Subject: Steering servo for our 1:5 hire cars

We run off-road 1:5-scale cars at our own hire tracks and repair them in our own workshop. Steering servos fail more than anything else. We need a high-torque digital servo, 1,500 a year, for new cars and replacements.

On a 5.0 to 8.4 V supply, pulses of 0.5 to 2.5 ms must give 180 degrees of travel. At 8.4 V we need 100 kg cm (9.8 N m) at stall, for a second at a time when a wheel jams, and 245 degrees a second unloaded. In normal running a 40 mm steering arm carries 8 kg. Play at the output should stay under 1 degree. Even with a faulty signal, the arm must not go more than 10 degrees past either end, or it breaks the linkage.

The body drops into a 62.5 x 30.5 mm opening with a notch for the lead, 10 mm wide and 8 mm deep, in the middle of the output end. Four screws on 71 x 18.8 mm hold it, in rubber grommets made for 5.8 mm holes. The output axis lies on the long centre line, 19.5 mm inboard of the nearer screw row. There is 50 mm of room below the plate's top face and 25 mm above it. Our arms have a 15-tooth spline, 7.9 mm across, and an M3 screw. The receiver takes the usual three-way servo plug at 2.54 mm pitch. Please aim for 200 g.

The cars run in dust, splashes and sun, at up to 40 °C; they are never submerged. Our mechanics must be able to change any gear with hand tools, without unsoldering anything.

**Design reasoning**

**What the arm asks of the shaft**

Two loads size everything. In running, 8 kg on a 40 mm arm is 8 × 9.81 × 0.04 = 3.1 N m; I work with 3.3. At stall it is 9.8 N m, which puts 245 N on the end of that arm.

The opening leaves a body of 62 × 30 mm. I stand a 24 × 26 mm motor at the end away from the output, with its pinion up and the gears above it. A motor directly under the output would take the place where a sensor can read the shaft itself, and a geared sensor would add its own play. I choose a coreless brushed motor: the train multiplies rotor inertia by the ratio squared, and an iron-cored rotor would be slower to reverse. It gives 49 mN m at 8.4 A. With about 0.08 ohm of lead, plug and bridge added to its 1.0 ohm, stall current is 7.8 A and torque 45 mN m.

**330 to 1 in a 30 mm body**

At 67% efficiency, 9.8 N m needs about 330:1. I get it from four spur meshes: 12:81, 20:73, 11:45 and 11:36. Three meshes would save a gear, but in equal steps each would need about 6.9:1. The output wheel can't grow much past 26 mm in this width, so 76 teeth would mean module 0.33 and a pinion of 3.7 mm pitch diameter, thinner than its own 4 mm journals.

The last mesh has module 0.7 and a 6.5 mm face. Its tooth force is 9.8 / 0.0126 = 778 N. Root stress is 778 / (6.5 × 0.7) × 3.3, about 560 MPa. Flank stress is 190 × 2.5 × 0.92 × √(778 / (6.5 × 7.7) × 1.31), about 1,970 MPa. At working torque the flank falls to about 1,140 MPa. That calls for case-hardened 16MnCr5, and full stall only in short bursts.

The second and third pinions are cut on their shafts. The gears alternate between two axes: the first gear turns freely on the third pinion's lower journal, and the second stands over the motor. Each of the first three wheels has a toothed hole that fits over its pinion's cropped teeth, so the teeth carry the torque and no key weakens a small pinion. The first mesh carries only 0.045 / 0.0018 = 25 N, so the first wheel and motor pinion stay in quenched and tempered 42CrMo4.

**Holding the shafts**

The output runs in an 8 × 22 × 7 ball bearing in the gear cover and a 6 × 17 × 6 in the deck below. Tooth and arm forces at stall add up to 780 N above and 530 N below, against static ratings of 1,370 and 840 N. The second pinion's upper end has a 4 × 11 × 4 bearing: 220 N against 350 N.

I would like the same bearing on the third pinion, but in the cover its seat would run into the output's: 11 + 5.5 = 16.5 mm of radii on 16.45 mm centres. In the deck it needs 4 mm of depth, and there are 2.6 mm over the motor's edge. Phosphor-bronze bushes 6 mm across fit. The shorter one, in the deck, sees 490 / (4 × 2.05) = 60 MPa at stall and 20 MPa at work.

The spline's weakest section is a 6.7 mm root round a 3 mm thread: 173 MPa of shear at stall. Its gaps are milled and run out toward the case, so they have full depth over only 3.5 of the 6.3 mm exposed.

**A case that is also the heat sink**

Glass-filled nylon would be lighter, but it creeps under bearing loads and holds heat in. Die casting needs a tool, and every seat would still be machined. At 1,500 a year I mill three sections from 6061-T6. In each of the upper two, the shafts' seats are bored in one clamping. Four spigots locate the gear cover and an oval lip locates the bottom cover.

The motor's face sits in thermal paste under the deck. Six sawn grooves cool the middle case, and the wall behind the lower four is 1 mm. The board is clamped over a silicone pad that passes its heat to the bottom cover. To save mass I also pocket the gear cover's roof and cut away the part of the output wheel that never meshes.

O-rings of 0.7 mm cord lie in 0.55 mm grooves at both joints, and an 8 × 1 ring seals the shaft. The case screws lie outside the joint rings. A moulded rubber relief seals and holds the lead.

**Knowing the angle, and stopping**

A potentiometer under the deck reads the output shaft directly. A magnetic sensor wouldn't wear, but it needs a magnet mounted in a steel shaft. The potentiometer's D-shaped post would rattle in a plain socket: 0.02 mm of play on a flat 1.2 mm from its middle to its edge is almost 1 degree. A squeezed sleeve of hard polyurethane takes that up; I estimate that it loses 0.1 degree on reversal.

A hardened 3 mm pin hangs from the output wheel and meets two lugs on the deck at 97 degrees each way. At stall it pushes with 9.8 / 0.0092 = 1,065 N. Together with the tooth force, that puts about 1,000 N on the lower bearing, above its static rating of 840 N. Before release the deck needs a stronger bearing, or the drive less current near the stops; whether the races dent is then to be tested.

The controller chops current at 8 A. After one second above 2.5 A it holds that mean, because the plug is good for only 3 A. 2.5 A still gives 14.6 mN m × 330 × 0.67 = 3.2 N m. A thermistor against the motor stops the drive at 70 °C.

**Building it and opening it again**

The motor goes in from below and is screwed from above. The first gear slides under the hood that carries the second gear's bush; then come the second, output and third gears, and the gear cover with its bearings. The potentiometer follows from below. The lead is soldered to the board on the bench and the sensor's plug is connected while the board is still outside. Then board and relief go in, the motor's two tags are soldered, and the bottom cover closes the case.

For a gear change, four screws release the gear cover. Its bearings are a push fit on the shafts and lift off with it. All gears but the motor pinion come out upward, the output gear pulling off the sensor's post.

**Against the brief**

- Stall, 9.8 N m: 45 mN m × 330 × 0.67 = 9.9 N m. The margin is about 1% and rests on the efficiency; to be tested. A one-second stall puts 7.8² × 1.0 = 61 W into the winding; its temperature is still to be worked out, as the thermistor outside can't follow it.
- 8 kg on 40 mm: 3.2 N m held against 3.1. The margin rests on the same efficiency; that, and how long it holds in 40 °C heat, are to be tested. At 5.0 V the stall torque is still about 6 N m.
- 245 degrees a second: 13,900 / 330 × 6 = 253 before friction, about 245 after it. No margin; to be tested.
- Travel and overrun: 180 degrees, with stops 7 degrees past each end against the 10 allowed, is met at low speed. The pulse scale is set in the controller's firmware; that and a full-speed hit on the stops are to be tested, once the hit's force on pin and lugs is worked out.
- Play: 0.4 degrees from the teeth, 0.18 from the third pinion's journals and 0.1 lost in the sensor's sleeve, 0.68 in all. That is under 1 degree on nominal sizes, but bearing clearance, wear and the controller's dead band come on top; to be tested.
- Fit: met, except that the height above the plate and the arms' seat are open. The body has 0.25 mm a side in the opening, and with its ears down on the plate takes 42.7 mm below the plate's top face and 20.6 above. Grommet flanges under the ears raise it by their thickness; they and the head of the arm's screw share the 4.4 mm left above, which is to be worked out from the buyer's grommets and arms, and tested. The lead's boot is 8.4 mm wide and stands out 5.8. Screws, axis, plug and the spline's diameter and tooth count are as given; how the arms seat on its 3.5 mm of full-depth teeth is to be tested.
- Mass, 200 g: missed. I estimate 164 g fixed and 65 g moving, 229 g in all. The metal case and large bearings are the price of the torque. I see no cheap way to save 29 g, so release waits for the buyer's answer: can the cars carry it?
- Dust and splashes: to be tested. Sun: not met yet; sunlight and ozone crack NBR, so the strain relief needs another rubber, such as chloroprene.
- Gear change: met for the first, second, third and output gears, with no soldering. The motor pinion is pressed on the motor's shaft under the hood, so there it is missed, unless the buyer agrees to motor, pinion, board and lead as one spare, at a far higher price than a pinion alone; I have still to ask. With the gears and the motor's two screws out, this spare leaves downward, its tags still soldered: the 24 mm motor passes a room 24.8 mm wide, and with the board 25 mm outside, the sensor's 55 mm wires easily span the 35 mm to their plug, which is then pulled. A new potentiometer takes the same work.
- 1,500 a year: batch milling and hobbing suit it; not costed.

The weak spots still open are the lower bearing at the stops, the last mesh's flanks at full stall, above the roughly 1,500 MPa that case-hardened steel bears for good, a plug that carries stall current only briefly, and a sensor track that wears. The life of flanks, bushes and track, and the plug's heating, must be worked out before release.

design.py (build123d, millimetres) builds the pieces and their assembly, and ends with product, the parts list, where each made piece names the folder of its shop programs. Its other words: bodies: what moves as one, the first standing still; joins: how the copies of a body hold; joints: a tree, each at 0 in the pose drawn; flexible: thin and springy; couples: gears, screws, belts and cables; cables: drawn only; order: each copy with the way it comes from, and how far; show: about six seconds of the product at work; in_place: wound, tied or threaded where it sits; yearly: how many are made in a year; spec: the ratings, loads, sizes and flows of such a product; drives: what moves each axis; tools: tool points with their payload. Part 1 of 2:

FILE: design.py
"""1/5-scale coreless digital servo: 100 kg cm, 180 degrees, 5.0 to 8.4 V."""
import math
from collections import namedtuple

from build123d import *


# Case. Its three sections share one origin, under the middle of the body; heights are levels over it.
LENGTH, WIDTH, CORNER_R = 62, 30, 0.5
LOWER_JOINT, UPPER_JOINT, SHOULDER = 5.6, 38.6, 54.5
OUTPUT_X = 16
EDGE = 0.3  # chamfer of edges and lead-ins
SLOPE = 5.9  # the gear cover's motor end, at 45 degrees
PLATEAU_TOP, PLATEAU_R, PLATEAU_END, PLATEAU_CORNER = 55.5, 13.7, -24.5, -21.1
BOSS_TOP, BOSS_D, SHAFT_HOLE_D = 57, 20.8, 8.3
EAR_SPAN, EAR_UNDERSIDE, EAR_TOP, EAR_R, EAR_PLAIN = 80, 42.7, 46.7, 2.5, 2
MOUNT_X, MOUNT_Y, GROMMET_D, GROMMET_SLOT, EAR_HOLE_D = 35.5, 9.4, 5.8, 3, 4.4
GROOVES, GROOVE_FIRST, GROOVE_PITCH, GROOVE_WIDTH, GROOVE_DEPTH, GROOVE_R = 6, 12.3, 3.6, 1.7, 1, 10
SCREW_X, SCREW_Y, COUNTERBORE_D = 28, 12.2, 4.7
CASE_THREAD, CASE_TAP_DRILL, CASE_CLEARANCE = 2.5, 2.05, 2.9  # M2.5
TOP_SCREW_SEAT, TOP_SCREW_LENGTH, BOTTOM_SCREW_SEAT, BOTTOM_SCREW_LENGTH = 46, 12, 2.7, 8
TOP_DRILL_END, BOTTOM_DRILL_END = 24.3, 20  # the tap drills run on through two fins from each side

# Case joints: every outline is a slot with its round ends at plus and minus OUTPUT_X
ROOM_R, GEAR_ROOM_R, COVER_ROOM_R, LIP_R, LIP_PLAY = 12.4, 13.2, 13.4, 13.1, 0.05  # the lip locates the bottom cover
SPIGOT_D, SPIGOT_TOP, SPIGOT_REAMED, SPIGOT_DRILLED = 4, 39.8, 1.5, 2  # round the screws, they locate the gear cover
RING_R, RING_CORD, RING_GROOVE_WIDTH, RING_GROOVE_DEPTH = 14.1, 0.7, 1, 0.55
TRAY_FLOOR, FIN_WALL, FIN_WALL_FROM = 1, 1, 7.1  # above its joint flange the wall follows the grooves' floors

# Gear train, 330 : 1. In the first two meshes the shifts open the centres from 13.95 to the third's 14
Gear = namedtuple("Gear", "module teeth shift")
PRESSURE_ANGLE, BACKLASH = 20, 0.03
MOTOR_PINION, FIRST_WHEEL = Gear(0.3, 12, 0.4), Gear(0.3, 81, -0.23)
FIRST_PINION, SECOND_WHEEL = Gear(0.3, 20, 0.6), Gear(0.3, 73, -0.43)
SECOND_PINION, THIRD_WHEEL = Gear(0.5, 11, 0.4), Gear(0.5, 45, -0.4)
THIRD_PINION, OUTPUT_WHEEL = Gear(0.7, 11, 0.4), Gear(0.7, 36, -0.4)
MIDDLE_X = OUTPUT_X - OUTPUT_WHEEL.module * (OUTPUT_WHEEL.teeth + THIRD_PINION.teeth) / 2
MOTOR_X = MIDDLE_X - THIRD_WHEEL.module * (THIRD_WHEEL.teeth + SECOND_PINION.teeth) / 2

# Compound gears: the wheel's toothed hole goes over the cropped end of its pinion. It is tight on the ground tips alone;
# flanks and roots have play, which retaining compound fills
Pair = namedtuple("Pair", "pinion wheel length face stub_length stub_d pilot_d")
FIRST = Pair(FIRST_PINION, FIRST_WHEEL, 4.1, 1.3, 1.3, 6.4, 5.8)
SECOND = Pair(SECOND_PINION, SECOND_WHEEL, 9.8, 2.2, 2.5, 6.2, 5.2)
THIRD = Pair(THIRD_PINION, THIRD_WHEEL, 10.25, 3.3, 3.3, 8.7, 7.4)
TIP_PRESS, FLANK_PLAY, HOLE_LEAD_IN = 0.01, 0.02, 0.1  # the lead-in is a countersink that ends so far outside the tips
ROOT_FILLET, JOURNAL_FILLET = 0.5, 0.4  # inside corners of hardened pieces
HAT_D, HAT_ROOM_D, HAT_RECESS_D, HAT_WEB = 11.6, 9.4, 18.6, 1  # the second wheel's crown covers the hood
RUN, FLOAT, BREAK = 0.03, 0.05, 0.15  # running play, end float, small chamfer
LIGHT_PRESS = 0.02  # of bushes in aluminium, of the motor's knurl and of the sensor's plug

# Ball bearings, ISO 15. At stall on a 40 mm arm the output's two carry 780 and 530 N, and the second gear's 220 N
Bearing = namedtuple("Bearing", "bore outside width inner_land outer_land")
UPPER_BEARING = Bearing(8, 22, 7, 12.1, 17.6)  # 608, static rating 1370 N
LOWER_BEARING = Bearing(6, 17, 6, 9, 14)  # 606, static rating 840 N
PINION_BEARING = Bearing(4, 11, 4, 6.2, 8.8)  # 694, static rating 350 N
SEAT_PRESS, RELIEF = 0.012, 0.2  # seats are bored to N7, and relieved over the inner ring

# The second and third pinions are cut on their shafts; the first runs on the third's lower journal
JOURNAL_D, BUSH_D, BUSH_LENGTH, COVER_BUSH_LENGTH, FLANGE_D, FLANGE = 4, 6, 2.5, 5.2, 7.5, 0.3
JOURNAL_MOUTH_D = JOURNAL_D + 2 * JOURNAL_FILLET  # the chamfer in the bushes and the first pinion clears the journals' fillets
COVER_BUSH_REAMED, COVER_BUSH_DRILLED, REAM_STOCK = 5.4, 5.9, 0.2

# Levels of the deck and the gears
DECK, HOOD_TOP, HOOD_D, HOOD_WINDOW_TOP, HOOD_WINDOW = 32.4, 37.3, 8.6, 34.4, 1.4
DECK_ROOM_R, DECK_ROOM_END = 12.6, 2.5  # room to slide the first wheel under the hood
BAY_FLOOR, BAY_FILLET = 31, 1.6  # bays that lighten the deck
DECK_RIBS = [(MOTOR_X, 9.2, 5), (MIDDLE_X, 10, 5)]  # place, boss diameter, width
FIRST_Z = DECK + FLANGE + FLOAT
THIRD_Z = FIRST_Z + FIRST.length + FLOAT
SECOND_Z = HOOD_TOP + FLANGE + FLOAT
SECOND_WHEEL_Z, MOTOR_PINION_Z, MOTOR_PINION_FACE = 34.3, 32.5, 1.8
CEILING = THIRD_Z + THIRD.length + FLOAT + FLANGE

# Pockets in the gear cover's roof. Their upper step keeps inside the plateau, and a cross rib and a spine tie the bosses
ROOF, ROOF_FILLET = 53.7, 1.7
ROOF_STEPS = [(52.6, -24.6, COVER_ROOM_R), (ROOF, -22, 12.2)]  # level, motor end, half width
ROOF_BOSSES, ROOF_RIB = [(MOTOR_X, 13.6), (MIDDLE_X, 9), (OUTPUT_X, 25)], 3  # place and diameter; width

# The stop pin hangs from the output wheel and meets the ends of its track on the deck. It is set with retaining compound
# in a blind hole, whose play takes up the quench; the deck keeps it in
STOP_R, STOP_ANGLE, STOP_PIN_D, STOP_PIN_LENGTH, STOP_HOLE_D = 9.2, 97, 3, 10, 3.05
TRACK_WIDTH, TRACK_TOP, TRACK_RELIEF_ANGLE = 3.4, 36.7, 84
STOP_PIN_Z = DECK + EDGE
STOP_PIN_TOP = STOP_PIN_Z + STOP_PIN_LENGTH

# Output shaft: 15-tooth spline of 1/5-scale steering arms, tapped M3. Its gaps run out at the top of the boss.
SPLINE_TEETH, SPLINE_D, SPLINE_ROOT_D, SPLINE_FLANK, SPLINE_CHAMFER = 15, 7.9, 6.7, 30, 0.4
SPLINE_FULL_FROM, SPLINE_TOP = 59.8, 63.3
SPLINE_ROOT_R = 0.5  # the roots are as round as the cutter
ARM_THREAD, ARM_TAP_DRILL, ARM_COUNTERSINK = 3, 2.5, 3.8
ARM_THREAD_DEPTH, ARM_DRILL_DEPTH = 6, 7.5
OUTPUT_WHEEL_Z, OUTPUT_FACE, UPPER_HUB_D, LOWER_HUB_D = 37, 6.5, 9.3, 7.6
SECTOR_END, SECTOR_FILLET = 65, 2.6  # the wheel is a solid sector that ends 18 degrees past the mesh at either stop
STOP_ARM_WIDTH = 6
CORE_BORE_D, CORE_BORE_TOP = 3, 52
OUTPUT_Z = DECK - LOWER_BEARING.width
BEARING_SHOULDER = CEILING + UPPER_BEARING.width
UPPER_HUB_TOP = CEILING - 2 * FLOAT  # end float, so that the cover's screws can't load the balls
SEAL_CORD, SEAL_GLAND_D, SEAL_GLAND_TOP = 1, 9.7, 56.1  # O-ring 8 x 1

# Both are D-shaped: diameter, and flat from the axis
SOCKET, SOCKET_DEPTH, SOCKET_CORNER = (4.4, 1.55), 4, 0.8
POST, POST_LENGTH, POST_GAP = (3, 0.9), 3.8, 0.5  # the gap lies between the post's shoulder and the output shaft
SLEEVE_LENGTH, SLEEVE_SQUEEZE, SLEEVE_GRIP = 3.8, 0.05, 0.03  # squeeze a side in the socket, and on the post

# Motor, its cradle, and the room for the electronics
MOTOR_D, MOTOR_LENGTH, MOTOR_FACE, MOTOR_SHAFT_D = 24, 26, 29.8, 2
MOTOR_BOSS_D, MOTOR_BOSS_LENGTH, MOTOR_SCREW_Y = BUSH_D, 2, 8.5  # the boss shares one reamed bore with the hood's bush
TAG_X, TAG_Y, TAG_D = -10, 7, 1.2
CRADLE_PLAY, CRADLE_POCKET_R, CRADLE_BAY, ROOM_FILLET = 0.1, 11, 12.4, 4.2
SMALL_THREAD, SMALL_TAP_DRILL, SMALL_CLEARANCE, SMALL_SCREW_LENGTH = 2, 1.6, 2.4, 5  # M2
SENSOR_FACE, SENSOR_D, SENSOR_HEIGHT, SENSOR_FLANGE, SENSOR_EAR = 25.4, 13, 6.5, 2, 3.8
SENSOR_PILOT_D, SENSOR_SCREW_Y = 11, 10.3
SENSOR_TAGS, SENSOR_PITCH, SENSOR_TAG = (18.2, -3), 1.8, 2

# Board, clamped between the lip and the pad
BOARD_R, BOARD_END, BOARD_CORNER, BOARD_THICKNESS = 12.9, -16, 2, 0.8
PAD_THICKNESS, PAD_SQUEEZE, PAD_R = 1, 0.2, 12.4
BOARD_Z = TRAY_FLOOR + PAD_THICKNESS - PAD_SQUEEZE
LEDGE = BOARD_Z + BOARD_THICKNESS
LEAD_PADS_X = 22.5

# JST SH, three ways at 1 mm pitch, for the sensor's wires
HEADER_AT, HEADER_PITCH, HEADER_SIZE, HEADER_FLOOR = (20.3, 7.6), 1, (5, 2.9, 4.25), 1.3
SENSOR_PLUG_SIZE, SENSOR_PLUG_GRIP, SENSOR_WIRE_D = (4, 1.9, 5), (5, 2.8, 2), 0.8

# Strain relief: sections are width x height, flat at the sides and crowned above and below
LEAD_Z, CORE_D, CROWN = 7.6, 1.6, 0.5
RELIEF_COLLAR, RELIEF_COLLAR_LENGTH = (8.4, 5.2), 1.2
BOOT_ROOT, BOOT_TIP, BOOT_MOUTH, BOOT_LENGTH = (7.6, 4.7), (6.6, 3.7), (5.2, 2.2), 5.8
NECK_WIDTH, NECK_LENGTH, NECK_SQUEEZE, KEEPER_LENGTH, KEEPER_RISE = 6.8, GROOVE_DEPTH + FIN_WALL, 0.4, 1.2, 0.9
KEEPER_SEAT_WIDTH, KEEPER_SEAT_R, BOOT_THROAT = 11.6, 1.6, (5, 1.8)
NOTCH_TOP = 2 * LEAD_Z - LOWER_JOINT

# JR servo socket, three ways at 2.54 mm pitch
PLUG_PITCH, PLUG_LENGTH, PLUG_WIDTH, PLUG_HEIGHT, PLUG_GRIP = 2.54, 16, 7.8, 2.7, 6.2
PLUG_WAY, LATCH_ROOT, LATCH_TIP, WINDOW_END = 1.8, 7, 9.6, 11.6
PLUG_PLACE = Location((56.7, 27.4, 2.4)) * Rot(0, 0, 48) * Rot(0, -10, 0) * Rot(-8, 0, 0)
TIE_PLACE = Location((52.1, -2.4, 1)) * Rot(0, 0, -24)
TIE_SPAN, TIE_HEIGHT, TIE_WIDTH, TIE_THICKNESS, TIE_TAIL = 12.6, 8.6, 1.8, 0.6, 11

CASE_SCREWS = [(sx * SCREW_X, sy * SCREW_Y) for sx in (1, -1) for sy in (1, -1)]
MOTOR_SCREWS = [(MOTOR_X, side * MOTOR_SCREW_Y) for side in (1, -1)]
SENSOR_SCREWS = [(OUTPUT_X, side * SENSOR_SCREW_Y) for side in (1, -1)]
GROOVE_LEVELS = [GROOVE_FIRST + k * GROOVE_PITCH for k in range(GROOVES)]
UP = (Align.CENTER, Align.CENTER, Align.MIN)
ABOVE, BELOW = [0, 0, 1], [0, 0, -1]


def level(z):
    return Plane.XY.offset(z)


def polar(radius, degrees, x=0):
    return (x + radius * math.cos(math.radians(degrees)), radius * math.sin(math.radians(degrees)))


def half_section(points):
    """The half section of a round piece, from (diameter, height) pairs."""
    with BuildSketch(Plane.XZ) as section:
        Polygon(*[(d / 2, z) for d, z in points], align=None)
    return section.sketch


def bore(x, y, points):
    """Cuts a stepped hole, given as (diameter, level) pairs, in the part being built."""
    outline = half_section([(0, points[0][1]), *points, (0, points[-1][1])])
    revolve(Pos(x, y) * outline, Axis((x, y, 0), (0, 0, 1)), mode=Mode.SUBTRACT)


def rim(part, d, z):
    """The circular edge of a round part at a diameter and a level."""
    return [e for e in part.edges().filter_by(GeomType.CIRCLE) if abs(2 * e.radius - d) + abs(e.arc_center.Z - z) < 0.01]


def tip_d(gear):
    return gear.module * (gear.teeth + 2 + 2 * gear.shift)


def root_d(gear):
    return gear.module * (gear.teeth - 2.5 + 2 * gear.shift)


def base_d(gear):
    return gear.module * gear.teeth * math.cos(math.radians(PRESSURE_ANGLE))


def half_tooth(gear, d, thicker=0):
    """Half the angle that a tooth takes up at a diameter, in degrees."""
    pressure, local = math.radians(PRESSURE_ANGLE), math.acos(min(1, base_d(gear) / d))
    thickness = gear.module * (math.pi / 2 + 2 * gear.shift * math.tan(pressure)) - BACKLASH + thicker
    return math.degrees(thickness / (gear.module * gear.teeth) + math.tan(pressure) - pressure - math.tan(local) + local)


def toothed(gear, inner_d=None, outer_d=None, thicker=0):
    """Involute teeth between two diameters, the first one on +X."""
    inner_d, outer_d = inner_d or root_d(gear), outer_d or tip_d(gear) + 0.1
    foot_d, pitch, edges = max(inner_d, base_d(gear)), 360 / gear.teeth, []
    flank = (foot_d, (2 * foot_d + outer_d) / 3, outer_d)
    for k in range(gear.teeth):
        rise, fall = ([polar(d / 2, k * pitch + side * half_tooth(gear, d, thicker)) for d in flank] for side in (-1, 1))
        start, end, after = (polar(inner_d / 2, at * pitch + side * half_tooth(gear, inner_d, thicker)) for at, side in ((k, -1), (k, 1), (k + 1, -1)))
        if foot_d > inner_d:
            edges += [Edge.make_line(start, rise[0]), Edge.make_line(fall[0], end)]
        edges += [Edge.make_three_point_arc(*rise), Edge.make_three_point_arc(*fall),
                  Edge.make_three_point_arc(rise[2], polar(outer_d / 2, k * pitch), fall[2]),
                  Edge.make_three_point_arc(end, polar(inner_d / 2, (k + 0.5) * pitch), after)]
    return Face(Wire(edges))


def toothed_hole(pair):
    """A wheel's hole for the cropped end of its pinion."""
    return toothed(pair.pinion, pair.pilot_d, pair.stub_d, FLANK_PLAY)


def lead_in(pair, face, way):
    """The countersink of a toothed hole, from a face up (1) or down (-1)."""
    mouth = pair.stub_d + 2 * HOLE_LEAD_IN
    return [(mouth, face), (pair.pilot_d, face + way * (mouth - pair.pilot_d) / 2)]


def tooth_gaps(gear):
    with BuildSketch() as gaps:
        Circle(tip_d(gear) / 2 + 1)
        add(toothed(gear), mode=Mode.SUBTRACT)
    return gaps.sketch


def body_plan(inset=0, radius=CORNER_R):
    with BuildSketch() as plan:
        RectangleRounded(LENGTH - 2 * inset, WIDTH - 2 * inset, radius)
    return plan.sketch


def oval(radius, inner=None):
    """The outline of the case's rooms, lips and ring grooves; a band if it has an inner radius."""
    with BuildSketch() as plan:
        SlotCenterToCenter(2 * OUTPUT_X, 2 * radius)
        if inner:
            SlotCenterToCenter(2 * OUTPUT_X, 2 * inner, mode=Mode.SUBTRACT)
    return plan.sketch


def ring_groove():
    return oval(RING_R + RING_GROOVE_WIDTH / 2, RING_R - RING_GROOVE_WIDTH / 2)


def ears_plan():
    """Both ears, with the slotted holes for the mounting grommets."""
    with BuildSketch() as plan:
        RectangleRounded(EAR_SPAN, WIDTH, EAR_R)
        with GridLocations(2 * MOUNT_X, 2 * MOUNT_Y, 2, 2):
            Circle(GROMMET_D / 2, mode=Mode.SUBTRACT)
        with GridLocations(EAR_SPAN, 2 * MOUNT_Y, 2, 2):
            Rectangle(EAR_SPAN - 2 * MOUNT_X, GROMMET_SLOT, mode=Mode.SUBTRACT)
    return plan.sketch


def plateau_plan():
    with BuildSketch() as plan:
        with BuildLine():
            Line((PLATEAU_CORNER, -PLATEAU_R), (OUTPUT_X, -PLATEAU_R))
            ThreePointArc((OUTPUT_X, -PLATEAU_R), (OUTPUT_X + PLATEAU_R, 0), (OUTPUT_X, PLATEAU_R))
            Line((OUTPUT_X, PLATEAU_R), (PLATEAU_CORNER, PLATEAU_R))
            ThreePointArc((PLATEAU_CORNER, PLATEAU_R), (PLATEAU_END, 0), (PLATEAU_CORNER, -PLATEAU_R))
        make_face()
    return plan.sketch


def roof_pocket_plan(end, half_width):
    with BuildSketch() as plan:
        add(oval(half_width))
        with Locations((end, 0)):
            Rectangle(OUTPUT_X - end, WIDTH, align=(Align.MIN, Align.CENTER), mode=Mode.INTERSECT)
        Rectangle(LENGTH, ROOF_RIB, mode=Mode.SUBTRACT)
        with Locations((MIDDLE_X, 0)):
            Rectangle(ROOF_RIB, WIDTH, mode=Mode.SUBTRACT)
        for x, d in ROOF_BOSSES:
            with Locations((x, 0)):
                Circle(d / 2, mode=Mode.SUBTRACT)
        offset(amount=-ROOF_FILLET)
        offset(amount=ROOF_FILLET)
    return plan.sketch


def arc_slot(radius, start, end, width, x=0):
    with BuildSketch() as plan:
        SlotArc(Edge.make_three_point_arc(*(polar(radius, a, x) for a in (start, (start + end) / 2, end))), width)
    return plan.sketch


def track_plan():
    """The stop pin's track: the pin meets its ends STOP_ANGLE from neutral."""
    end = STOP_ANGLE - math.degrees((TRACK_WIDTH - STOP_PIN_D) / 2 / STOP_R)
    return arc_slot(STOP_R, -end, end, TRACK_WIDTH, OUTPUT_X)


def deck_plan():
    """Room on the deck for the first two wheels, the lower bearing's way in and the stop pin. The two lugs between them are the stops."""
    track_inside = STOP_R - TRACK_WIDTH / 2
    with BuildSketch() as plan:
        with Locations(((DECK_ROOM_END - OUTPUT_X) / 2, 0)):
            SlotCenterToCenter(DECK_ROOM_END + OUTPUT_X, 2 * DECK_ROOM_R)
        with Locations((OUTPUT_X, 0)):
            Circle(LOWER_BEARING.outside / 2 + EDGE)
        add(track_plan())
        add(arc_slot((track_inside + DECK_ROOM_R) / 2, -TRACK_RELIEF_ANGLE, TRACK_RELIEF_ANGLE, DECK_ROOM_R - track_inside, OUTPUT_X))
    return plan.sketch


def deck_bays_plan():
    """Bays between the cross ribs that carry motor and third gear."""
    with BuildSketch() as plan:
        add(oval(ROOM_R))
        with Locations((MIDDLE_X, 0)):
            Rectangle(LENGTH, WIDTH, align=(Align.MIN, Align.CENTER), mode=Mode.SUBTRACT)
        for x, boss, rib in DECK_RIBS:
            with Locations((x, 0)):
                Circle(boss / 2, mode=Mode.SUBTRACT)
                Rectangle(rib, WIDTH, mode=Mode.SUBTRACT)
        fillet([v for v in plan.vertices() if any(math.isclose(abs(v.X - x), rib / 2) for x, _, rib in DECK_RIBS)], BAY_FILLET)
    return plan.sketch


def cradle_plan():
    """The motor's cradle, open toward the end wall and toward the bay under the third gear."""
    with BuildSketch() as plan:
        with Locations((MOTOR_X, 0)):
            Circle((MOTOR_D + CRADLE_PLAY) / 2)
        with Locations((CRADLE_POCKET_R - OUTPUT_X - ROOM_R, 0)):
            Circle(CRADLE_POCKET_R)
        RectangleRounded(CRADLE_BAY, 2 * ROOM_R, ROOM_FILLET)
    return plan.sketch


def finned_room_plan():
    return body_plan(GROOVE_DEPTH + FIN_WALL, GROOVE_R - FIN_WALL)


def keeper_seat_plan():
    """The way in for the strain relief's inner flange, behind the end wall."""
    with BuildSketch() as plan:
        with Locations((LENGTH / 2 - NECK_LENGTH, 0)):
            RectangleRounded(4 * KEEPER_SEAT_R, KEEPER_SEAT_WIDTH, KEEPER_SEAT_R, align=(Align.MAX, Align.CENTER))
    return plan.sketch


def board_plan(radius):
    with BuildSketch() as plan:
        add(oval(radius))
        with Locations((BOARD_END, 0)):
            Rectangle(LENGTH, WIDTH, align=(Align.MAX, Align.CENTER), mode=Mode.SUBTRACT)
        fillet(plan.vertices().group_by(Axis.X)[0], BOARD_CORNER)
    return plan.sketch


def bearing_seat(bearing, face, way):
    """A bored seat with its lead-in, from a face up (1) or down (-1) to its shoulder."""
    seat = bearing.outside - SEAT_PRESS
    return [(seat + 2 * EDGE, face), (seat, face + way * EDGE), (seat, face + way * bearing.width)]


def reamed(d, face, reamed_depth, drilled_depth, edge=EDGE):
    """A reamed seat with its lead-in and the drilled hole beyond it, from a face up."""
    steps = [(d + 2 * edge, 0), (d, edge), (d, reamed_depth), (d - REAM_STOCK, reamed_depth), (d - REAM_STOCK, drilled_depth)]
    return [(across, face + depth) for across, depth in steps]


def make_gear_cover():
    end = LENGTH / 2
    with BuildPart() as cover:
        with BuildSketch(Plane.XZ):
            Polygon((-end, UPPER_JOINT), (end, UPPER_JOINT), (end, SHOULDER), (SLOPE - end, SHOULDER), (-end, SHOULDER - SLOPE), align=None)
        extrude(amount=WIDTH / 2, both=True)
        crest = cover.edges().filter_by(Axis.Y).group_by(Axis.Z)[-1].sort_by(Axis.X)[0]
        chamfer([e for e in cover.edges() if e.center().Z > EAR_TOP + 1 and e != crest], EDGE)
        extrude(level(UPPER_JOINT) * body_plan(), SHOULDER - UPPER_JOINT, mode=Mode.INTERSECT)
        with BuildPart() as ears:
            extrude(level(EAR_UNDERSIDE) * ears_plan(), EAR_TOP - EAR_UNDERSIDE)
            chamfer(ears.edges().group_by(Axis.Z)[-1], EDGE)
            with Locations((0, 0, EAR_UNDERSIDE)), GridLocations(1, WIDTH - 1, 1, 2):  # the chamfer stops short of the body
                Box(LENGTH + 2 * EAR_PLAIN, 1, EAR_TOP - EAR_UNDERSIDE, align=UP)
        with BuildPart() as plateau:
            extrude(level(SHOULDER) * plateau_plan(), PLATEAU_TOP - SHOULDER)
            chamfer(plateau.edges().group_by(Axis.Z)[-1], EDGE)
        with Locations((OUTPUT_X, 0, PLATEAU_TOP)):
            Cylinder(BOSS_D / 2, BOSS_TOP - PLATEAU_TOP, align=UP)
        chamfer(cover.edges().group_by(Axis.Z)[-1], EDGE)
        for side in (1, -1):
            bore(side * MOUNT_X, 0, [(EAR_HOLE_D, EAR_UNDERSIDE), (EAR_HOLE_D, EAR_TOP)])
        for x, y in CASE_SCREWS:
            bore(x, y, [(CASE_CLEARANCE, UPPER_JOINT), (CASE_CLEARANCE, TOP_SCREW_SEAT), (COUNTERBORE_D, TOP_SCREW_SEAT), (COUNTERBORE_D, SHOULDER)])
        # Gear room, roof pockets, seats of spigots, bush and bearings, and the O-ring's gland
        extrude(level(UPPER_JOINT) * oval(COVER_ROOM_R), CEILING - UPPER_JOINT, mode=Mode.SUBTRACT)
        for top, *outline in ROOF_STEPS:
            extrude(level(CEILING) * roof_pocket_plan(*outline), top - CEILING, dir=(0, 0, 1), mode=Mode.SUBTRACT)
        for x, y in CASE_SCREWS:
            bore(x, y, reamed(SPIGOT_D, UPPER_JOINT, SPIGOT_REAMED, SPIGOT_DRILLED, BREAK))
        bore(MIDDLE_X, 0, reamed(BUSH_D, CEILING, COVER_BUSH_REAMED, COVER_BUSH_DRILLED))
        shoulder, land = CEILING + PINION_BEARING.width, PINION_BEARING.outer_land
        bore(MOTOR_X, 0, [*bearing_seat(PINION_BEARING, CEILING, 1), (land, shoulder), (land, ROOF)])
        land, gland = UPPER_BEARING.outer_land, BEARING_SHOULDER + RELIEF
        bore(OUTPUT_X, 0, [*bearing_seat(UPPER_BEARING, CEILING, 1), (land, BEARING_SHOULDER), (land, gland),
                           (SEAL_GLAND_D + 2 * BREAK, gland), (SEAL_GLAND_D, gland + BREAK),
                           (SEAL_GLAND_D, SEAL_GLAND_TOP), (SHAFT_HOLE_D, SEAL_GLAND_TOP), (SHAFT_HOLE_D, BOSS_TOP)])
    return cover.part


def make_middle_case():
    top_band, bottom_band = GROOVE_LEVELS[-1] + GROOVE_WIDTH, GROOVE_LEVELS[0]
    with BuildPart() as case:
        extrude(level(LOWER_JOINT) * body_plan(), UPPER_JOINT - LOWER_JOINT)
        with Locations(*[(x, y, UPPER_JOINT) for x, y in CASE_SCREWS]):  # spigots
            Cylinder((SPIGOT_D - RUN) / 2, SPIGOT_TOP - UPPER_JOINT, align=UP)
        chamfer(case.edges().group_by(Axis.Z)[-1], EDGE)
        for x, y in CASE_SCREWS:
            bore(x, y, [(CASE_THREAD, SPIGOT_TOP), (CASE_THREAD, top_band), (CASE_TAP_DRILL, top_band), (CASE_TAP_DRILL, TOP_DRILL_END)])
            bore(x, y, [(CASE_THREAD, LOWER_JOINT), (CASE_THREAD, bottom_band), (CASE_TAP_DRILL, bottom_band), (CASE_TAP_DRILL, BOTTOM_DRILL_END)])
        with BuildSketch(*[level(z) for z in GROOVE_LEVELS]):
            Rectangle(LENGTH + 2, WIDTH + 2)
            add(body_plan(GROOVE_DEPTH, GROOVE_R), mode=Mode.SUBTRACT)
        extrude(amount=GROOVE_WIDTH, mode=Mode.SUBTRACT)
        # Lip for the bottom cover, and the ring groove
        extrude(level(LEDGE) * oval(LIP_R), LOWER_JOINT - LEDGE)
        chamfer(case.edges().group_by(Axis.Z)[0], BREAK)
        extrude(level(UPPER_JOINT) * ring_groove(), -RING_GROOVE_DEPTH, mode=Mode.SUBTRACT)
        # Gear deck with its stops, its bays and the hood over the motor pinion
        extrude(level(TRACK_TOP) * oval(GEAR_ROOM_R), UPPER_JOINT - TRACK_TOP, mode=Mode.SUBTRACT)
        extrude(level(DECK) * deck_plan(), TRACK_TOP - DECK, dir=(0, 0, 1), mode=Mode.SUBTRACT)
        extrude(level(BAY_FLOOR) * deck_bays_plan(), DECK - BAY_FLOOR, dir=(0, 0, 1), mode=Mode.SUBTRACT)
        with Locations((MOTOR_X, 0, DECK)):
            Cylinder(HOOD_D / 2, HOOD_TOP - DECK, align=UP)
        with Locations((MOTOR_X + HOOD_WINDOW, 0, DECK)):
            Box(HOOD_D, HOOD_D, HOOD_WINDOW_TOP - DECK, align=(Align.MIN, Align.CENTER, Align.MIN), mode=Mode.SUBTRACT)
        # Room for motor, sensor and board, and the motor's cradle
        extrude(level(LEDGE) * oval(ROOM_R), SENSOR_FACE - LEDGE, mode=Mode.SUBTRACT)
        extrude(level(FIN_WALL_FROM) * finned_room_plan(), SENSOR_FACE - FIN_WALL_FROM, mode=Mode.SUBTRACT)
        extrude(level(SENSOR_FACE) * cradle_plan(), MOTOR_FACE - SENSOR_FACE, mode=Mode.SUBTRACT)
        # Seats of motor, bushes, lower bearing and sensor
        bore(MOTOR_X, 0, [(BUSH_D + 2 * EDGE, MOTOR_FACE), (BUSH_D, MOTOR_FACE + EDGE), (BUSH_D, HOOD_TOP - EDGE), (BUSH_D + 2 * EDGE, HOOD_TOP)])
        bore(MIDDLE_X, 0, [(BUSH_D, MOTOR_FACE), (BUSH_D, DECK - BREAK), (BUSH_D + 2 * BREAK, DECK)])
        bore(OUTPUT_X, 0, [*bearing_seat(LOWER_BEARING, DECK, -1), (SENSOR_PILOT_D, OUTPUT_Z), (SENSOR_PILOT_D, SENSOR_FACE)])
        for x, y in MOTOR_SCREWS:
            bore(x, y, [(SMALL_CLEARANCE, MOTOR_FACE), (SMALL_CLEARANCE, DECK)])
        for x, y in SENSOR_SCREWS:
            bore(x, y, [(SMALL_THREAD, SENSOR_FACE), (SMALL_THREAD, DECK)])
        # Notch for the strain relief
        extrude(level(LEDGE) * keeper_seat_plan(), FIN_WALL_FROM - LEDGE, mode=Mode.SUBTRACT)
        with Locations((LENGTH / 2, 0, LEDGE)):
            Box(4 * NECK_LENGTH, NECK_WIDTH, NOTCH_TOP - LEDGE, align=UP, mode=Mode.SUBTRACT)
            Box(4 * NECK_LENGTH, KEEPER_SEAT_WIDTH, LOWER_JOINT - LEDGE, align=UP, mode=Mode.SUBTRACT)
    return case.part


def make_bottom_cover():
    with BuildPart() as cover:
        extrude(body_plan(), LOWER_JOINT)
        # Tray, ring groove and screw holes
        extrude(level(TRAY_FLOOR) * oval(LIP_R + LIP_PLAY), LOWER_JOINT - TRAY_FLOOR, mode=Mode.SUBTRACT)
        extrude(level(LOWER_JOINT) * ring_groove(), -RING_GROOVE_DEPTH, mode=Mode.SUBTRACT)
        for x, y in CASE_SCREWS:
            bore(x, y, [(COUNTERBORE_D, 0), (COUNTERBORE_D, BOTTOM_SCREW_SEAT), (CASE_CLEARANCE, BOTTOM_SCREW_SEAT), (CASE_CLEARANCE, LOWER_JOINT)])
    return cover.part


def output_blank(stock=0):
    """The output gear's outline from its lower end up, as (diameter, level); stock is left on the journals."""
    lower, upper, wheel = LOWER_BEARING.bore + stock, UPPER_BEARING.bore + stock, tip_d(OUTPUT_WHEEL)
    wheel_top = OUTPUT_WHEEL_Z + OUTPUT_FACE
    return [(lower - 2 * EDGE, OUTPUT_Z), (lower, OUTPUT_Z + EDGE), (lower, DECK), (LOWER_HUB_D, DECK), (LOWER_HUB_D, OUTPUT_WHEEL_Z),
            (wheel - 2 * EDGE, OUTPUT_WHEEL_Z), (wheel, OUTPUT_WHEEL_Z + EDGE), (wheel, wheel_top - EDGE), (wheel - 2 * EDGE, wheel_top),
            (UPPER_HUB_D, wheel_top), (UPPER_HUB_D, UPPER_HUB_TOP), (upper, UPPER_HUB_TOP), (upper, BOSS_TOP - EDGE), (SPLINE_D, BOSS_TOP),
            (SPLINE_D, SPLINE_TOP - SPLINE_CHAMFER), (SPLINE_D - 2 * SPLINE_CHAMFER, SPLINE_TOP)]


def spline_gap():
    """The gap on +X, with straight flanks and a round root."""
    depth, flank = (SPLINE_D - SPLINE_ROOT_D) / 2, math.radians(SPLINE_FLANK)
    apex = SPLINE_ROOT_D / 2 + SPLINE_ROOT_R - SPLINE_ROOT_R / math.sin(flank)
    run_out = Vector(depth, 0, BOSS_TOP - SPLINE_FULL_FROM)
    with BuildPart() as gap:
        with BuildSketch(level(SPLINE_FULL_FROM)) as section:
            Polygon((apex, 0), polar(3 * depth, -SPLINE_FLANK, apex), polar(3 * depth, SPLINE_FLANK, apex), align=None)
            fillet(section.vertices().sort_by(Axis.X)[0], SPLINE_ROOT_R)
        extrude(section.sketch, SPLINE_TOP - SPLINE_FULL_FROM, dir=(0, 0, 1))
        extrude(section.sketch, run_out.length, dir=run_out)
    return gap.part


def d_shape(size, more=0, corner=None):
    """A round with one flat, toward +X."""
    radius, flat = size[0] / 2 + more, size[1] + more
    with BuildSketch() as plan:
        Circle(radius)
        with Locations((flat, 0)):
            Rectangle(radius, 2 * radius, align=(Align.MIN, Align.CENTER), mode=Mode.SUBTRACT)
        if corner:
            fillet(plan.vertices().group_by(Axis.X)[-1], corner + more)
    return plan.sketch


def sector_notches():
    """What is cut away between the output wheel's sector and the stop pin's arm."""
    reach, side = tip_d(OUTPUT_WHEEL), STOP_ARM_WIDTH / 2
    with BuildSketch() as plan:
        Polygon((side / math.tan(math.radians(SECTOR_END)), side), (reach, side), polar(reach, SECTOR_END), align=None)
        fillet(plan.vertices().sort_by(Axis.X)[0], SECTOR_FILLET)
        mirror(about=Plane.XZ)
    return plan.sketch


def make_output_gear():
    """Wheel, journals and spline in one piece, on the case's levels."""
    thread_end, drill_end, wheel_top = SPLINE_TOP - ARM_THREAD_DEPTH, SPLINE_TOP - ARM_DRILL_DEPTH, OUTPUT_WHEEL_Z + OUTPUT_FACE
    with BuildPart() as gear:
        revolve(half_section([(0, OUTPUT_Z), *output_blank(), (0, SPLINE_TOP)]), Axis.Z)
        fillet(rim(gear, UPPER_HUB_D, wheel_top) + rim(gear, LOWER_HUB_D, OUTPUT_WHEEL_Z), ROOT_FILLET)
        gap = spline_gap()
        with PolarLocations(0, SPLINE_TEETH):
            add(gap, mode=Mode.SUBTRACT)
        bore(0, 0, [(ARM_COUNTERSINK, SPLINE_TOP), (ARM_THREAD, SPLINE_TOP - (ARM_COUNTERSINK - ARM_THREAD) / 2),
                    (ARM_THREAD, thread_end), (ARM_TAP_DRILL, thread_end), (ARM_TAP_DRILL, drill_end)])
        # Teeth, sector, hole for the stop pin and socket for the sensor's sleeve
        extrude(level(OUTPUT_WHEEL_Z) * tooth_gaps(OUTPUT_WHEEL), OUTPUT_FACE, mode=Mode.SUBTRACT)
        extrude(level(OUTPUT_WHEEL_Z) * sector_notches(), OUTPUT_FACE, dir=(0, 0, 1), mode=Mode.SUBTRACT)
        bore(STOP_R, 0, [(STOP_HOLE_D + 2 * EDGE, OUTPUT_WHEEL_Z), (STOP_HOLE_D, OUTPUT_WHEEL_Z + EDGE), (STOP_HOLE_D, STOP_PIN_TOP)])
        bore(0, 0, [(CORE_BORE_D, OUTPUT_Z), (CORE_BORE_D, CORE_BORE_TOP)])
        extrude(level(OUTPUT_Z) * d_shape(SOCKET, corner=SOCKET_CORNER), SOCKET_DEPTH, dir=(0, 0, 1), mode=Mode.SUBTRACT)
    return gear.part


def sleeve_body():
    with BuildPart() as sleeve:
        extrude(d_shape(SOCKET, SLEEVE_SQUEEZE, SOCKET_CORNER), SLEEVE_LENGTH, dir=(0, 0, 1))
        chamfer(sleeve.edges().group_by(Axis.Z)[-1], EDGE)
    return sleeve.part


def sleeve_way():
    """The hole for the post, flared at its mouth."""
    with BuildPart() as way:
        loft([d_shape(POST, EDGE), level(2 * EDGE) * d_shape(POST, -SLEEVE_GRIP)])
        extrude(level(2 * EDGE) * d_shape(POST, -SLEEVE_GRIP), SLEEVE_LENGTH - 2 * EDGE, dir=(0, 0, 1))
    return way.part


def make_sensor_sleeve():
    with BuildPart() as sleeve:
        add(sleeve_body())
        add(sleeve_way(), mode=Mode.SUBTRACT)
    return sleeve.part


def pinion_blank(pair, stock=0):
    """A pinion's outline from its cropped end, as (diameter, height); stock is left on the cropped teeth."""
    stub, tip = pair.stub_d + TIP_PRESS + stock, tip_d(pair.pinion)
    return [(stub - 2 * EDGE, 0), (stub, EDGE), (stub, pair.stub_length), (tip, pair.stub_length), (tip, pair.length - EDGE), (tip - 2 * EDGE, pair.length)]


# Journals of the pinion shafts, beyond the cropped end and beyond the toothed end: diameter and length
SECOND_JOURNALS = (JOURNAL_D - RUN, FLANGE + BUSH_LENGTH), (PINION_BEARING.bore, PINION_BEARING.width)
THIRD_JOURNALS = (JOURNAL_D - RUN, FLANGE + COVER_BUSH_LENGTH), (JOURNAL_D - RUN, THIRD_Z - MOTOR_FACE - BREAK)


def shaft_blank(pair, journals, stock=0):
    (near, near_length), (far, far_length) = journals
    near, far, start, end = near + stock, far + stock, -near_length, pair.length + far_length
    return [(near - 2 * EDGE, start), (near, start + EDGE), (near, 0), *pinion_blank(pair, stock), (far, pair.length), (far, end - EDGE), (far - 2 * EDGE, end)]


def pinion_shaft(pair, journals):
    """The origin is in the cropped end face."""
    blank = shaft_blank(pair, journals)
    with BuildPart() as shaft:
        revolve(half_section([(0, blank[0][1]), *blank, (0, blank[-1][1])]), Axis.Z)
        running = [e for (d, _), z in zip(journals, (0, pair.length)) if d < JOURNAL_D for e in rim(shaft, d, z)]
        fillet(running, JOURNAL_FILLET)
        extrude(tooth_gaps(pair.pinion), pair.length, mode=Mode.SUBTRACT)
    return shaft.part


def flat_wheel(pair):
    """The pinion comes in from above."""
    with BuildPart() as gear:
        extrude(toothed(pair.wheel, outer_d=tip_d(pair.wheel)), pair.face, dir=(0, 0, 1))
        extrude(toothed_hole(pair), pair.face, dir=(0, 0, 1), mode=Mode.SUBTRACT)
        bore(0, 0, lead_in(pair, pair.face, -1))
    return gear.part


def make_first_pinion():
    top = FIRST.length
    with BuildPart() as gear:
        revolve(half_section([(JOURNAL_D, 0), *pinion_blank(FIRST), (JOURNAL_MOUTH_D, top), (JOURNAL_D, top - JOURNAL_FILLET)]), Axis.Z)
        extrude(tooth_gaps(FIRST_PINION), top, mode=Mode.SUBTRACT)
    return gear.part


def make_second_pinion():
    return pinion_shaft(SECOND, SECOND_JOURNALS)


def make_third_pinion():
    return pinion_shaft(THIRD, THIRD_JOURNALS)


def make_first_wheel():
    return flat_wheel(FIRST)


def make_third_wheel():
    return flat_wheel(THIRD)


HAT_ROOM_HEIGHT = SECOND_Z - SECOND_WHEEL_Z
HAT_HEIGHT = HAT_ROOM_HEIGHT + SECOND.stub_length
HAT_RECESS = SECOND.face - HAT_WEB


def make_second_wheel():
    with BuildPart() as gear:
        Cylinder(tip_d(SECOND_WHEEL) / 2, SECOND.face, align=UP)
        Cylinder(HAT_D / 2, HAT_HEIGHT, align=UP)
        Cylinder(HAT_ROOM_D / 2, HAT_ROOM_HEIGHT, align=UP, mode=Mode.SUBTRACT)
        Cylinder(HAT_RECESS_D / 2, HAT_RECESS, align=UP, mode=Mode.SUBTRACT)
        chamfer(rim(gear, HAT_D, HAT_HEIGHT), EDGE)
        fillet(rim(gear, HAT_D, SECOND.face) + rim(gear, HAT_ROOM_D, HAT_ROOM_HEIGHT) + rim(gear, HAT_RECESS_D, HAT_RECESS), ROOT_FILLET)
        extrude(tooth_gaps(SECOND_WHEEL), SECOND.face, mode=Mode.SUBTRACT)
        extrude(toothed_hole(SECOND), HAT_HEIGHT, dir=(0, 0, 1), mode=Mode.SUBTRACT)
        bore(0, 0, lead_in(SECOND, HAT_HEIGHT, -1))
    return gear.part


def make_motor_pinion():
    with BuildPart() as gear:
        extrude(toothed(MOTOR_PINION, outer_d=tip_d(MOTOR_PINION)), MOTOR_PINION_FACE, dir=(0, 0, 1))
        bore(0, 0, [(MOTOR_SHAFT_D + 2 * BREAK, 0), (MOTOR_SHAFT_D, BREAK), (MOTOR_SHAFT_D, MOTOR_PINION_FACE)])
    return gear.part


def bush(length):
    """The origin is under the flange."""
    outside = BUSH_D + LIGHT_PRESS
    with BuildPart() as sleeve:
        revolve(half_section([(JOURNAL_D, -length), (outside - 2 * EDGE, -length), (outside, EDGE - length), (outside, 0),
                              (FLANGE_D, 0), (FLANGE_D, FLANGE), (JOURNAL_MOUTH_D, FLANGE), (JOURNAL_D, FLANGE - JOURNAL_FILLET)]), Axis.Z)
    return sleeve.part


def make_axle_bush():
    return bush(BUSH_LENGTH)


def make_cover_bush():
    return bush(COVER_BUSH_LENGTH)


def crowned(x, size):
    """A section of the strain relief."""
    half, side = size[0] / 2, size[1] / 2 - CROWN
    with BuildSketch(Plane.YZ.offset(x)) as section:
        with BuildLine():
            for way in (1, -1):
                Line((way * half, -side), (way * half, side))
                ThreePointArc((half, way * side), (0, way * size[1] / 2), (-half, way * side))
        make_face()
        fillet(section.vertices(), CROWN)
    return section.sketch


def lead_way():
    """The way through the strain relief: in the neck, which the notch squeezes, it has the lead's section; it flares toward the mouth."""
    with BuildPart() as way:
        for x, size in ((0, BOOT_THROAT), (BOOT_LENGTH, BOOT_MOUTH)):
            with BuildSketch(Plane.YZ.offset(x)):
                RectangleRounded(*size, 0.45 * CORE_D)
        loft()
        with BuildSketch(Plane.YZ):
            Rectangle(2 * CORE_D, CORE_D / 2)
            with GridLocations(CORE_D, 1, 3, 1):
                Circle(CORE_D / 2)
        extrude(amount=-NECK_LENGTH - KEEPER_LENGTH)
    return way.part


def relief_body():
    neck = NOTCH_TOP - LOWER_JOINT
    with BuildPart() as relief:
        loft([crowned(RELIEF_COLLAR_LENGTH, BOOT_ROOT), crowned(BOOT_LENGTH, BOOT_TIP)])
        extrude(crowned(0, RELIEF_COLLAR), RELIEF_COLLAR_LENGTH, dir=(1, 0, 0))
        # Neck and inner flange
        with BuildSketch(Plane.YZ):
            Rectangle(NECK_WIDTH + NECK_SQUEEZE, neck + NECK_SQUEEZE)
        extrude(amount=-NECK_LENGTH)
        with BuildSketch(Plane.YZ.offset(-NECK_LENGTH)), Locations((0, KEEPER_RISE / 2)):
            RectangleRounded(RELIEF_COLLAR[0], neck + KEEPER_RISE, CROWN)
        extrude(amount=-KEEPER_LENGTH)
    return relief.part


def make_strain_relief():
    """The origin is on the lead's middle, in the case's end face."""
    with BuildPart() as relief:
        add(relief_body())
        add(lead_way(), mode=Mode.SUBTRACT)
    return relief.part


BOARD_HOLES = {"lead": ([(LEAD_PADS_X, k * PLUG_PITCH) for k in (1, 0, -1)], 1.1),  # ground, supply, signal
               "motor": ([(TAG_X, side * TAG_Y) for side in (1, -1)], TAG_D + 0.2)}


def make_control_board():
    with BuildPart() as board:
        extrude(board_plan(BOARD_R), BOARD_THICKNESS)
        for places, d in BOARD_HOLES.values():
            with Locations(*places):
                Hole(d / 2)
    return board.part


def make_thermal_pad():
    with BuildPart() as pad:
        extrude(board_plan(PAD_R), PAD_THICKNESS)
    return pad.part


# Bought parts

def make_motor():
    """Shell, inner magnet on its bearing tube, and brush bracket. The origin is in the mounting face."""
    rear, shaft, boss = -MOTOR_LENGTH, MOTOR_SHAFT_D + RUN, MOTOR_BOSS_D - RUN
    with BuildPart() as motor:
        revolve(half_section([(0, rear), (MOTOR_D - 2 * EDGE, rear), (MOTOR_D, rear + EDGE), (MOTOR_D, -EDGE), (MOTOR_D - 2 * EDGE, 0),
                              (boss, 0), (boss, MOTOR_BOSS_LENGTH), (shaft, MOTOR_BOSS_LENGTH), (shaft, rear + 6.5), (18.4, rear + 6.5),
                              (18.4, -3), (21.4, -3), (21.4, rear + 1.5), (0, rear + 1.5)]), Axis.Z)
        for side in (1, -1):
            bore(0, side * MOTOR_SCREW_Y, [(SMALL_THREAD, 0), (SMALL_THREAD, -2.7)])
            with Locations((TAG_X - MOTOR_X, side * TAG_Y, BOARD_Z - MOTOR_FACE)):
                Cylinder(TAG_D / 2, MOTOR_FACE + rear - BOARD_Z, align=UP)
    return motor.part


def make_motor_rotor():
    """Shaft with its knurled end, commutator and cup winding."""
    rear, shaft, knurl = -MOTOR_LENGTH, MOTOR_SHAFT_D, MOTOR_SHAFT_D + LIGHT_PRESS
    foot = MOTOR_PINION_Z - MOTOR_FACE
    top = foot + MOTOR_PINION_FACE
    with BuildPart() as rotor:
        revolve(half_section([(0, rear + 1.6), (4, rear + 1.6), (4, rear + 5), (20.8, rear + 5), (20.8, -3.5), (19, -3.5), (19, rear + 6.3),
                              (shaft, rear + 6.3), (shaft, foot), (knurl, foot), (knurl, top - BREAK), (knurl - 2 * BREAK, top), (0, top)]), Axis.Z)
    return rotor.part


def make_potentiometer():
    """The origin is in the mounting face."""
    with BuildPart() as sensor:
        with BuildSketch():
            SlotCenterToCenter(2 * SENSOR_SCREW_Y, SENSOR_EAR, rotation=90)
        extrude(amount=-SENSOR_FLANGE)
        Cylinder(SENSOR_D / 2, SENSOR_HEIGHT, align=(Align.CENTER, Align.CENTER, Align.MAX))
        Cylinder((SENSOR_PILOT_D - FLOAT) / 2, OUTPUT_Z - SENSOR_FACE - POST_GAP, align=UP)
        chamfer(sensor.edges().group_by(Axis.Z)[-1], BREAK)
        with Locations((SENSOR_TAGS[0] - OUTPUT_X, SENSOR_TAGS[1], -SENSOR_HEIGHT - SENSOR_TAG)), GridLocations(SENSOR_PITCH, 1, 3, 1):
            Box(0.9, 0.4, SENSOR_TAG, align=UP)
        with GridLocations(1, 2 * SENSOR_SCREW_Y, 1, 2):
            Hole(SMALL_CLEARANCE / 2)
        bore(0, 0, [(4 + FLOAT, 1), (4 + FLOAT, -3), (9, -3), (9, -4.6)])
    return sensor.part


def make_potentiometer_shaft():
    shoulder = OUTPUT_Z - SENSOR_FACE - POST_GAP
    with BuildPart() as shaft:
        revolve(half_section([(0, -4.55), (8.6, -4.55), (8.6, -3.05), (4, -3.05), (4, shoulder), (0, shoulder)]), Axis.Z)
        extrude(level(shoulder) * d_shape(POST), POST_LENGTH, dir=(0, 0, 1))
        chamfer(shaft.edges().group_by(Axis.Z)[-1], EDGE)
    return shaft.part


def sensor_plug_nose(more=0):
    """With the two keys that let it in one way only. The origin is on the board."""
    with BuildPart() as nose:
        with Locations((0, 0, HEADER_FLOOR)):
            Box(SENSOR_PLUG_SIZE[0] + more, *SENSOR_PLUG_SIZE[1:], align=UP)
        with Locations((0, SENSOR_PLUG_SIZE[1] / 2 - EDGE, HEADER_FLOOR)):
            Box(SENSOR_PLUG_SIZE[0] + 2 * BREAK, 2 * EDGE, SENSOR_PLUG_SIZE[2], align=UP)
    return nose.part


def make_sensor_socket():
    with BuildPart() as socket:
        Box(*HEADER_SIZE, align=UP)
        add(sensor_plug_nose(), mode=Mode.SUBTRACT)
        with GridLocations(HEADER_PITCH, 1, 3, 1):
            Box(0.2, 0.6, HEADER_SIZE[2] - 1, align=UP)
    return socket.part


SENSOR_PLUG_TOP = HEADER_FLOOR + SENSOR_PLUG_SIZE[2]

def make_sensor_plug():
    with BuildPart() as plug:
        add(sensor_plug_nose(LIGHT_PRESS))  # its friction lock
        with Locations((0, 0, SENSOR_PLUG_TOP)):
            Box(*SENSOR_PLUG_GRIP, align=(Align.CENTER, Align.CENTER, Align.MAX))
        with GridLocations(HEADER_PITCH, 1, 3, 1):
            Box(0.2, 0.6, HEADER_SIZE[2] - 1, align=UP, mode=Mode.SUBTRACT)
    return plug.part


def inner_ring(bearing):
    b, w = bearing.bore, bearing.width
    with BuildPart() as ring:
        revolve(half_section([(b + 2 * BREAK, 0), (bearing.inner_land, 0), (bearing.inner_land, w), (b + 2 * BREAK, w), (b, w - BREAK), (b, BREAK)]), Axis.Z)
    return ring.part


def outer_ring(bearing):
    """With its balls and cage as one band."""
    d, land, cage, w = bearing.outside, bearing.outer_land, bearing.inner_land + FLOAT, bearing.width
    with BuildPart() as ring:
        revolve(half_section([(land, 0), (d - 2 * BREAK, 0), (d, BREAK), (d, w - BREAK), (d - 2 * BREAK, w), (land, w),
                              (land, w - EDGE), (cage, w - EDGE), (cage, EDGE), (land, EDGE)]), Axis.Z)
    return ring.part


def make_upper_bearing_inner_ring():
    return inner_ring(UPPER_BEARING)


def make_upper_bearing_outer_ring():
    return outer_ring(UPPER_BEARING)


def make_lower_bearing_inner_ring():
    return inner_ring(LOWER_BEARING)


def make_lower_bearing_outer_ring():
    return outer_ring(LOWER_BEARING)


def make_pinion_bearing_inner_ring():
    return inner_ring(PINION_BEARING)


def make_pinion_bearing_outer_ring():
    return outer_ring(PINION_BEARING)


def make_stop_pin():
    with BuildPart() as pin:
        Cylinder(STOP_PIN_D / 2, STOP_PIN_LENGTH, align=UP)
        chamfer(pin.edges().filter_by(GeomType.CIRCLE), EDGE)
    return pin.part


def make_output_ring():
    with BuildPart() as ring:
        Torus((UPPER_BEARING.bore + SEAL_CORD) / 2, SEAL_CORD / 2)
    return ring.part


def make_case_ring():
    """An O-ring, as it lies in the oval groove."""
    path = oval(RING_R).wire()
    with BuildPart() as ring:
        with BuildSketch(Plane(path @ 0, z_dir=path % 0)):
            Circle(RING_CORD / 2)
        sweep(path=path)
    return ring.part


def cap_screw(length):
    """ISO 4762 M2.5."""
    with BuildPart() as screw:
        revolve(half_section([(0, -length), (1.9, -length), (CASE_THREAD, EDGE - length), (CASE_THREAD, 0), (4.5, 0), (4.5, 2.25), (4.1, 2.5), (0, 2.5)]), Axis.Z)
        with BuildSketch(level(2.5)):
            RegularPolygon(1, 6, major_radius=False)
        extrude(amount=-1.4, mode=Mode.SUBTRACT)
    return screw.part


def make_top_screw():
    return cap_screw(TOP_SCREW_LENGTH)


def make_bottom_screw():
    return cap_screw(BOTTOM_SCREW_LENGTH)


def make_pan_screw():
    """ISO 7045 M2."""
    tip = -SMALL_SCREW_LENGTH
    with BuildPart() as screw:
        revolve(half_section([(0, tip), (1.5, tip), (SMALL_THREAD, tip + 0.25), (SMALL_THREAD, 0), (4, 0), (4, 1.6), (0, 1.6)]), Axis.Z)
        fillet(screw.edges().group_by(Axis.Z)[-1], 0.85)
        with BuildSketch(level(1.6)):
            Rectangle(2, 0.5)
            Rectangle(0.5, 2)
        extrude(amount=-0.95, mode=Mode.SUBTRACT)
    return screw.part


def make_plug():
    """The origin is in the middle of the face where the lead enters; the socket points along +X."""
    top, along = PLUG_HEIGHT / 2, (Align.MIN, Align.CENTER, Align.CENTER)
    with BuildPart() as plug:
        Box(PLUG_LENGTH, PLUG_WIDTH, PLUG_HEIGHT, align=along)
        chamfer(plug.edges().filter_by(Axis.X).group_by(Axis.Z)[0], 0.5)
        with Locations((0, 0, top)):
            Box(PLUG_GRIP, PLUG_WIDTH + 0.2, PLUG_HEIGHT + 0.4, align=(Align.MIN, Align.CENTER, Align.MAX))
        with GridLocations(1, PLUG_PITCH, 1, 3):
            Box(PLUG_LENGTH - 0.8, PLUG_WAY, PLUG_WAY, align=along, mode=Mode.SUBTRACT)
            Box(PLUG_LENGTH, 0.9, 0.9, align=along, mode=Mode.SUBTRACT)
        with BuildSketch(level(top)):  # a window, and slits that free the three latches
            with Locations((LATCH_TIP, 0)):
                Rectangle(WINDOW_END - LATCH_TIP, 2 * PLUG_PITCH + PLUG_WAY, align=along[:2])
            with Locations((LATCH_ROOT, 0)), GridLocations(1, PLUG_PITCH, 1, 3), GridLocations(1, PLUG_WAY - 0.3, 1, 2):
                Rectangle(LATCH_TIP - LATCH_ROOT, 0.3, align=along[:2])
        extrude(amount=-(top - PLUG_WAY / 2 + 0.2), mode=Mode.SUBTRACT)
    return plug.part


CONTACT_START = 3  # the crimp barrel's mouth


def make_contact():
    along = (Align.MIN, Align.CENTER, Align.CENTER)
    with BuildPart() as contact:
        with Locations((CONTACT_START, 0, 0)):
            Box(PLUG_LENGTH - 0.8 - CONTACT_START, PLUG_WAY, PLUG_WAY, align=along)
        with Locations((LATCH_TIP, 0, PLUG_WAY / 2 + 0.15)):  # the barb behind the latch
            Box(1.2, 1.4, 0.3, align=along)
        with Locations((LATCH_TIP, 0, 0)):
            Box(PLUG_LENGTH, 0.64, 0.64, align=along, mode=Mode.SUBTRACT)
    return contact.part


def make_twist_tie():
    with BuildPart() as tie:
        with BuildSketch(Plane.XZ), Locations((0, TIE_HEIGHT / 2)):
            RectangleRounded(TIE_SPAN, TIE_HEIGHT, 3.2)
            RectangleRounded(TIE_SPAN - 2 * TIE_THICKNESS, TIE_HEIGHT - 2 * TIE_THICKNESS, 3.2 - TIE_THICKNESS, mode=Mode.SUBTRACT)
        extrude(amount=TIE_WIDTH / 2, both=True)
        with BuildSketch(Plane(origin=(TIE_SPAN / 2 - 0.7, 0, 1.9), z_dir=(1, 1.5, 0))):
            Circle(0.5)
        extrude(amount=TIE_TAIL)
    return tie.part


# The lead's middle core through the hank: x, y, z, and the lean of the flat lead (0 on edge, 90 with the signal core on the right)
HANK = [(36.4, 0.2, 7.7, 82), (39.6, 3.2, 7.6, 35), (40.8, 8.6, 6.2, 0), (44.6, 10.4, 4.8, 0), (47.6, 6.2, 4.4, 0), (48.3, -0.6, 4.5, 0),
        (45, -14, 2.8, 0), (42.6, -24, 2.5, 0), (44, -29.4, 2.5, 0), (48.8, -30, 2.5, 0), (52, -23.8, 2.5, 10), (53.2, -14, 2.8, 40),
        (54.7, -3.8, 3.8, 85), (61, 2.6, 4.4, 80), (65.5, 9.3, 5.5, 40), (64.8, 16, 6.2, 5), (58.7, 18, 6.6, 0), (54, 11.4, 6.4, 0),
        (49.9, -1.3, 6.3, 0), (45.8, -11.8, 6.2, 0), (42.6, -20.5, 6.6, 10), (43.6, -26, 6.8, 70), (48.4, -26.6, 7, 130), (51.4, -19, 6.8, 125),
        (53.3, -3.2, 6.8, 110), (58, 7, 4.4, 120), (59.4, 15, 2, 110), (55.4, 19.6, 2.6, 180), (54.4, 24, 2.3, 255)]


def lead_core(k):
    """Stations of one core from its pad to its contact; k is -1 for ground, 0 for supply, 1 for signal."""
    end = PLUG_PLACE * Pos(0, k * PLUG_PITCH, 0)
    into = list(Plane(end).x_dir)
    middle = [Vector(LENGTH / 2, 0, LEAD_Z), *(Vector(row[:3]) for row in HANK), PLUG_PLACE.position]
    stations = [["case", [LEAD_PADS_X, -k * PLUG_PITCH, LEDGE], [0, 0, 1]],
                ["case", [LENGTH / 2 - NECK_LENGTH - KEEPER_LENGTH, -k * CORE_D, LEAD_Z], [1, 0, 0]],
                ["case", [LENGTH / 2 + RELIEF_COLLAR_LENGTH, -k * CORE_D, LEAD_Z], [1, 0, 0]]]
    for before, here, after, row in zip(middle, middle[1:], middle[2:], HANK):
        way = ((here - before).normalized() + (after - here).normalized()).normalized()
        right, lean = way.cross(Vector(0, 0, 1)).normalized(), math.radians(row[3])
        across = right * math.sin(lean) + right.cross(way) * math.cos(lean)
        stations.append(["case", list(here + across * (k * CORE_D)), list(way)])
    return stations + [["case", list(end.position), into], ["case", list((end * Pos(CONTACT_START, 0, 0)).position), into]]


def sensor_wire(k):
    """One of three wires, 55 long: the loop lets the plug reach the board while this is 25 outside the case."""
    (x, y), (plug_x, plug_y), tag = SENSOR_TAGS, HEADER_AT, SENSOR_FACE - SENSOR_HEIGHT - SENSOR_TAG
    rise = k * HEADER_PITCH
    return [["case", [x - k * SENSOR_PITCH, y, tag], BELOW], ["case", [12.5, y, 12.8 + rise], [-1, 0, 0]],
            ["case", [5, y, 13.6 + rise], [-1, 0, 0.1]], ["case", [-0.5, (y + plug_y) / 2, 14.6 + rise], [0, 1, 0.1]],
            ["case", [5, plug_y, 15.4 + rise], [1, 0, 0]], ["case", [15.5, plug_y, 15.4 + rise], [1, 0, 0]],
            ["case", [plug_x + rise, plug_y, LEDGE + SENSOR_PLUG_TOP], BELOW]]


# Teeth meet gaps with the output at neutral
SECOND_TURN = 180

if __name__ == "__main__":
    axle_bush, case_ring, contact = make_axle_bush(), make_case_ring(), make_contact()
    top_screw, bottom_screw, pan_screw = make_top_screw(), make_bottom_screw(), make_pan_screw()
    assembly = Compound(children=[
        Location((0, 0, 0)) * make_middle_case(),  # Middle case-1
        Location((0, 0, 0)) * make_gear_cover(),  # Gear cover-1
        Location((0, 0, 0)) * make_bottom_cover(),  # Bottom cover-1
        Location((OUTPUT_X, 0, 0)) * make_output_gear(),  # Output gear-1
        Location((OUTPUT_X + STOP_R, 0, STOP_PIN_Z)) * make_stop_pin(),  # Stop pin-1
        Location((OUTPUT_X, 0, OUTPUT_Z + SOCKET_DEPTH - SLEEVE_LENGTH)) * make_sensor_sleeve(),  # Sensor sleeve-1
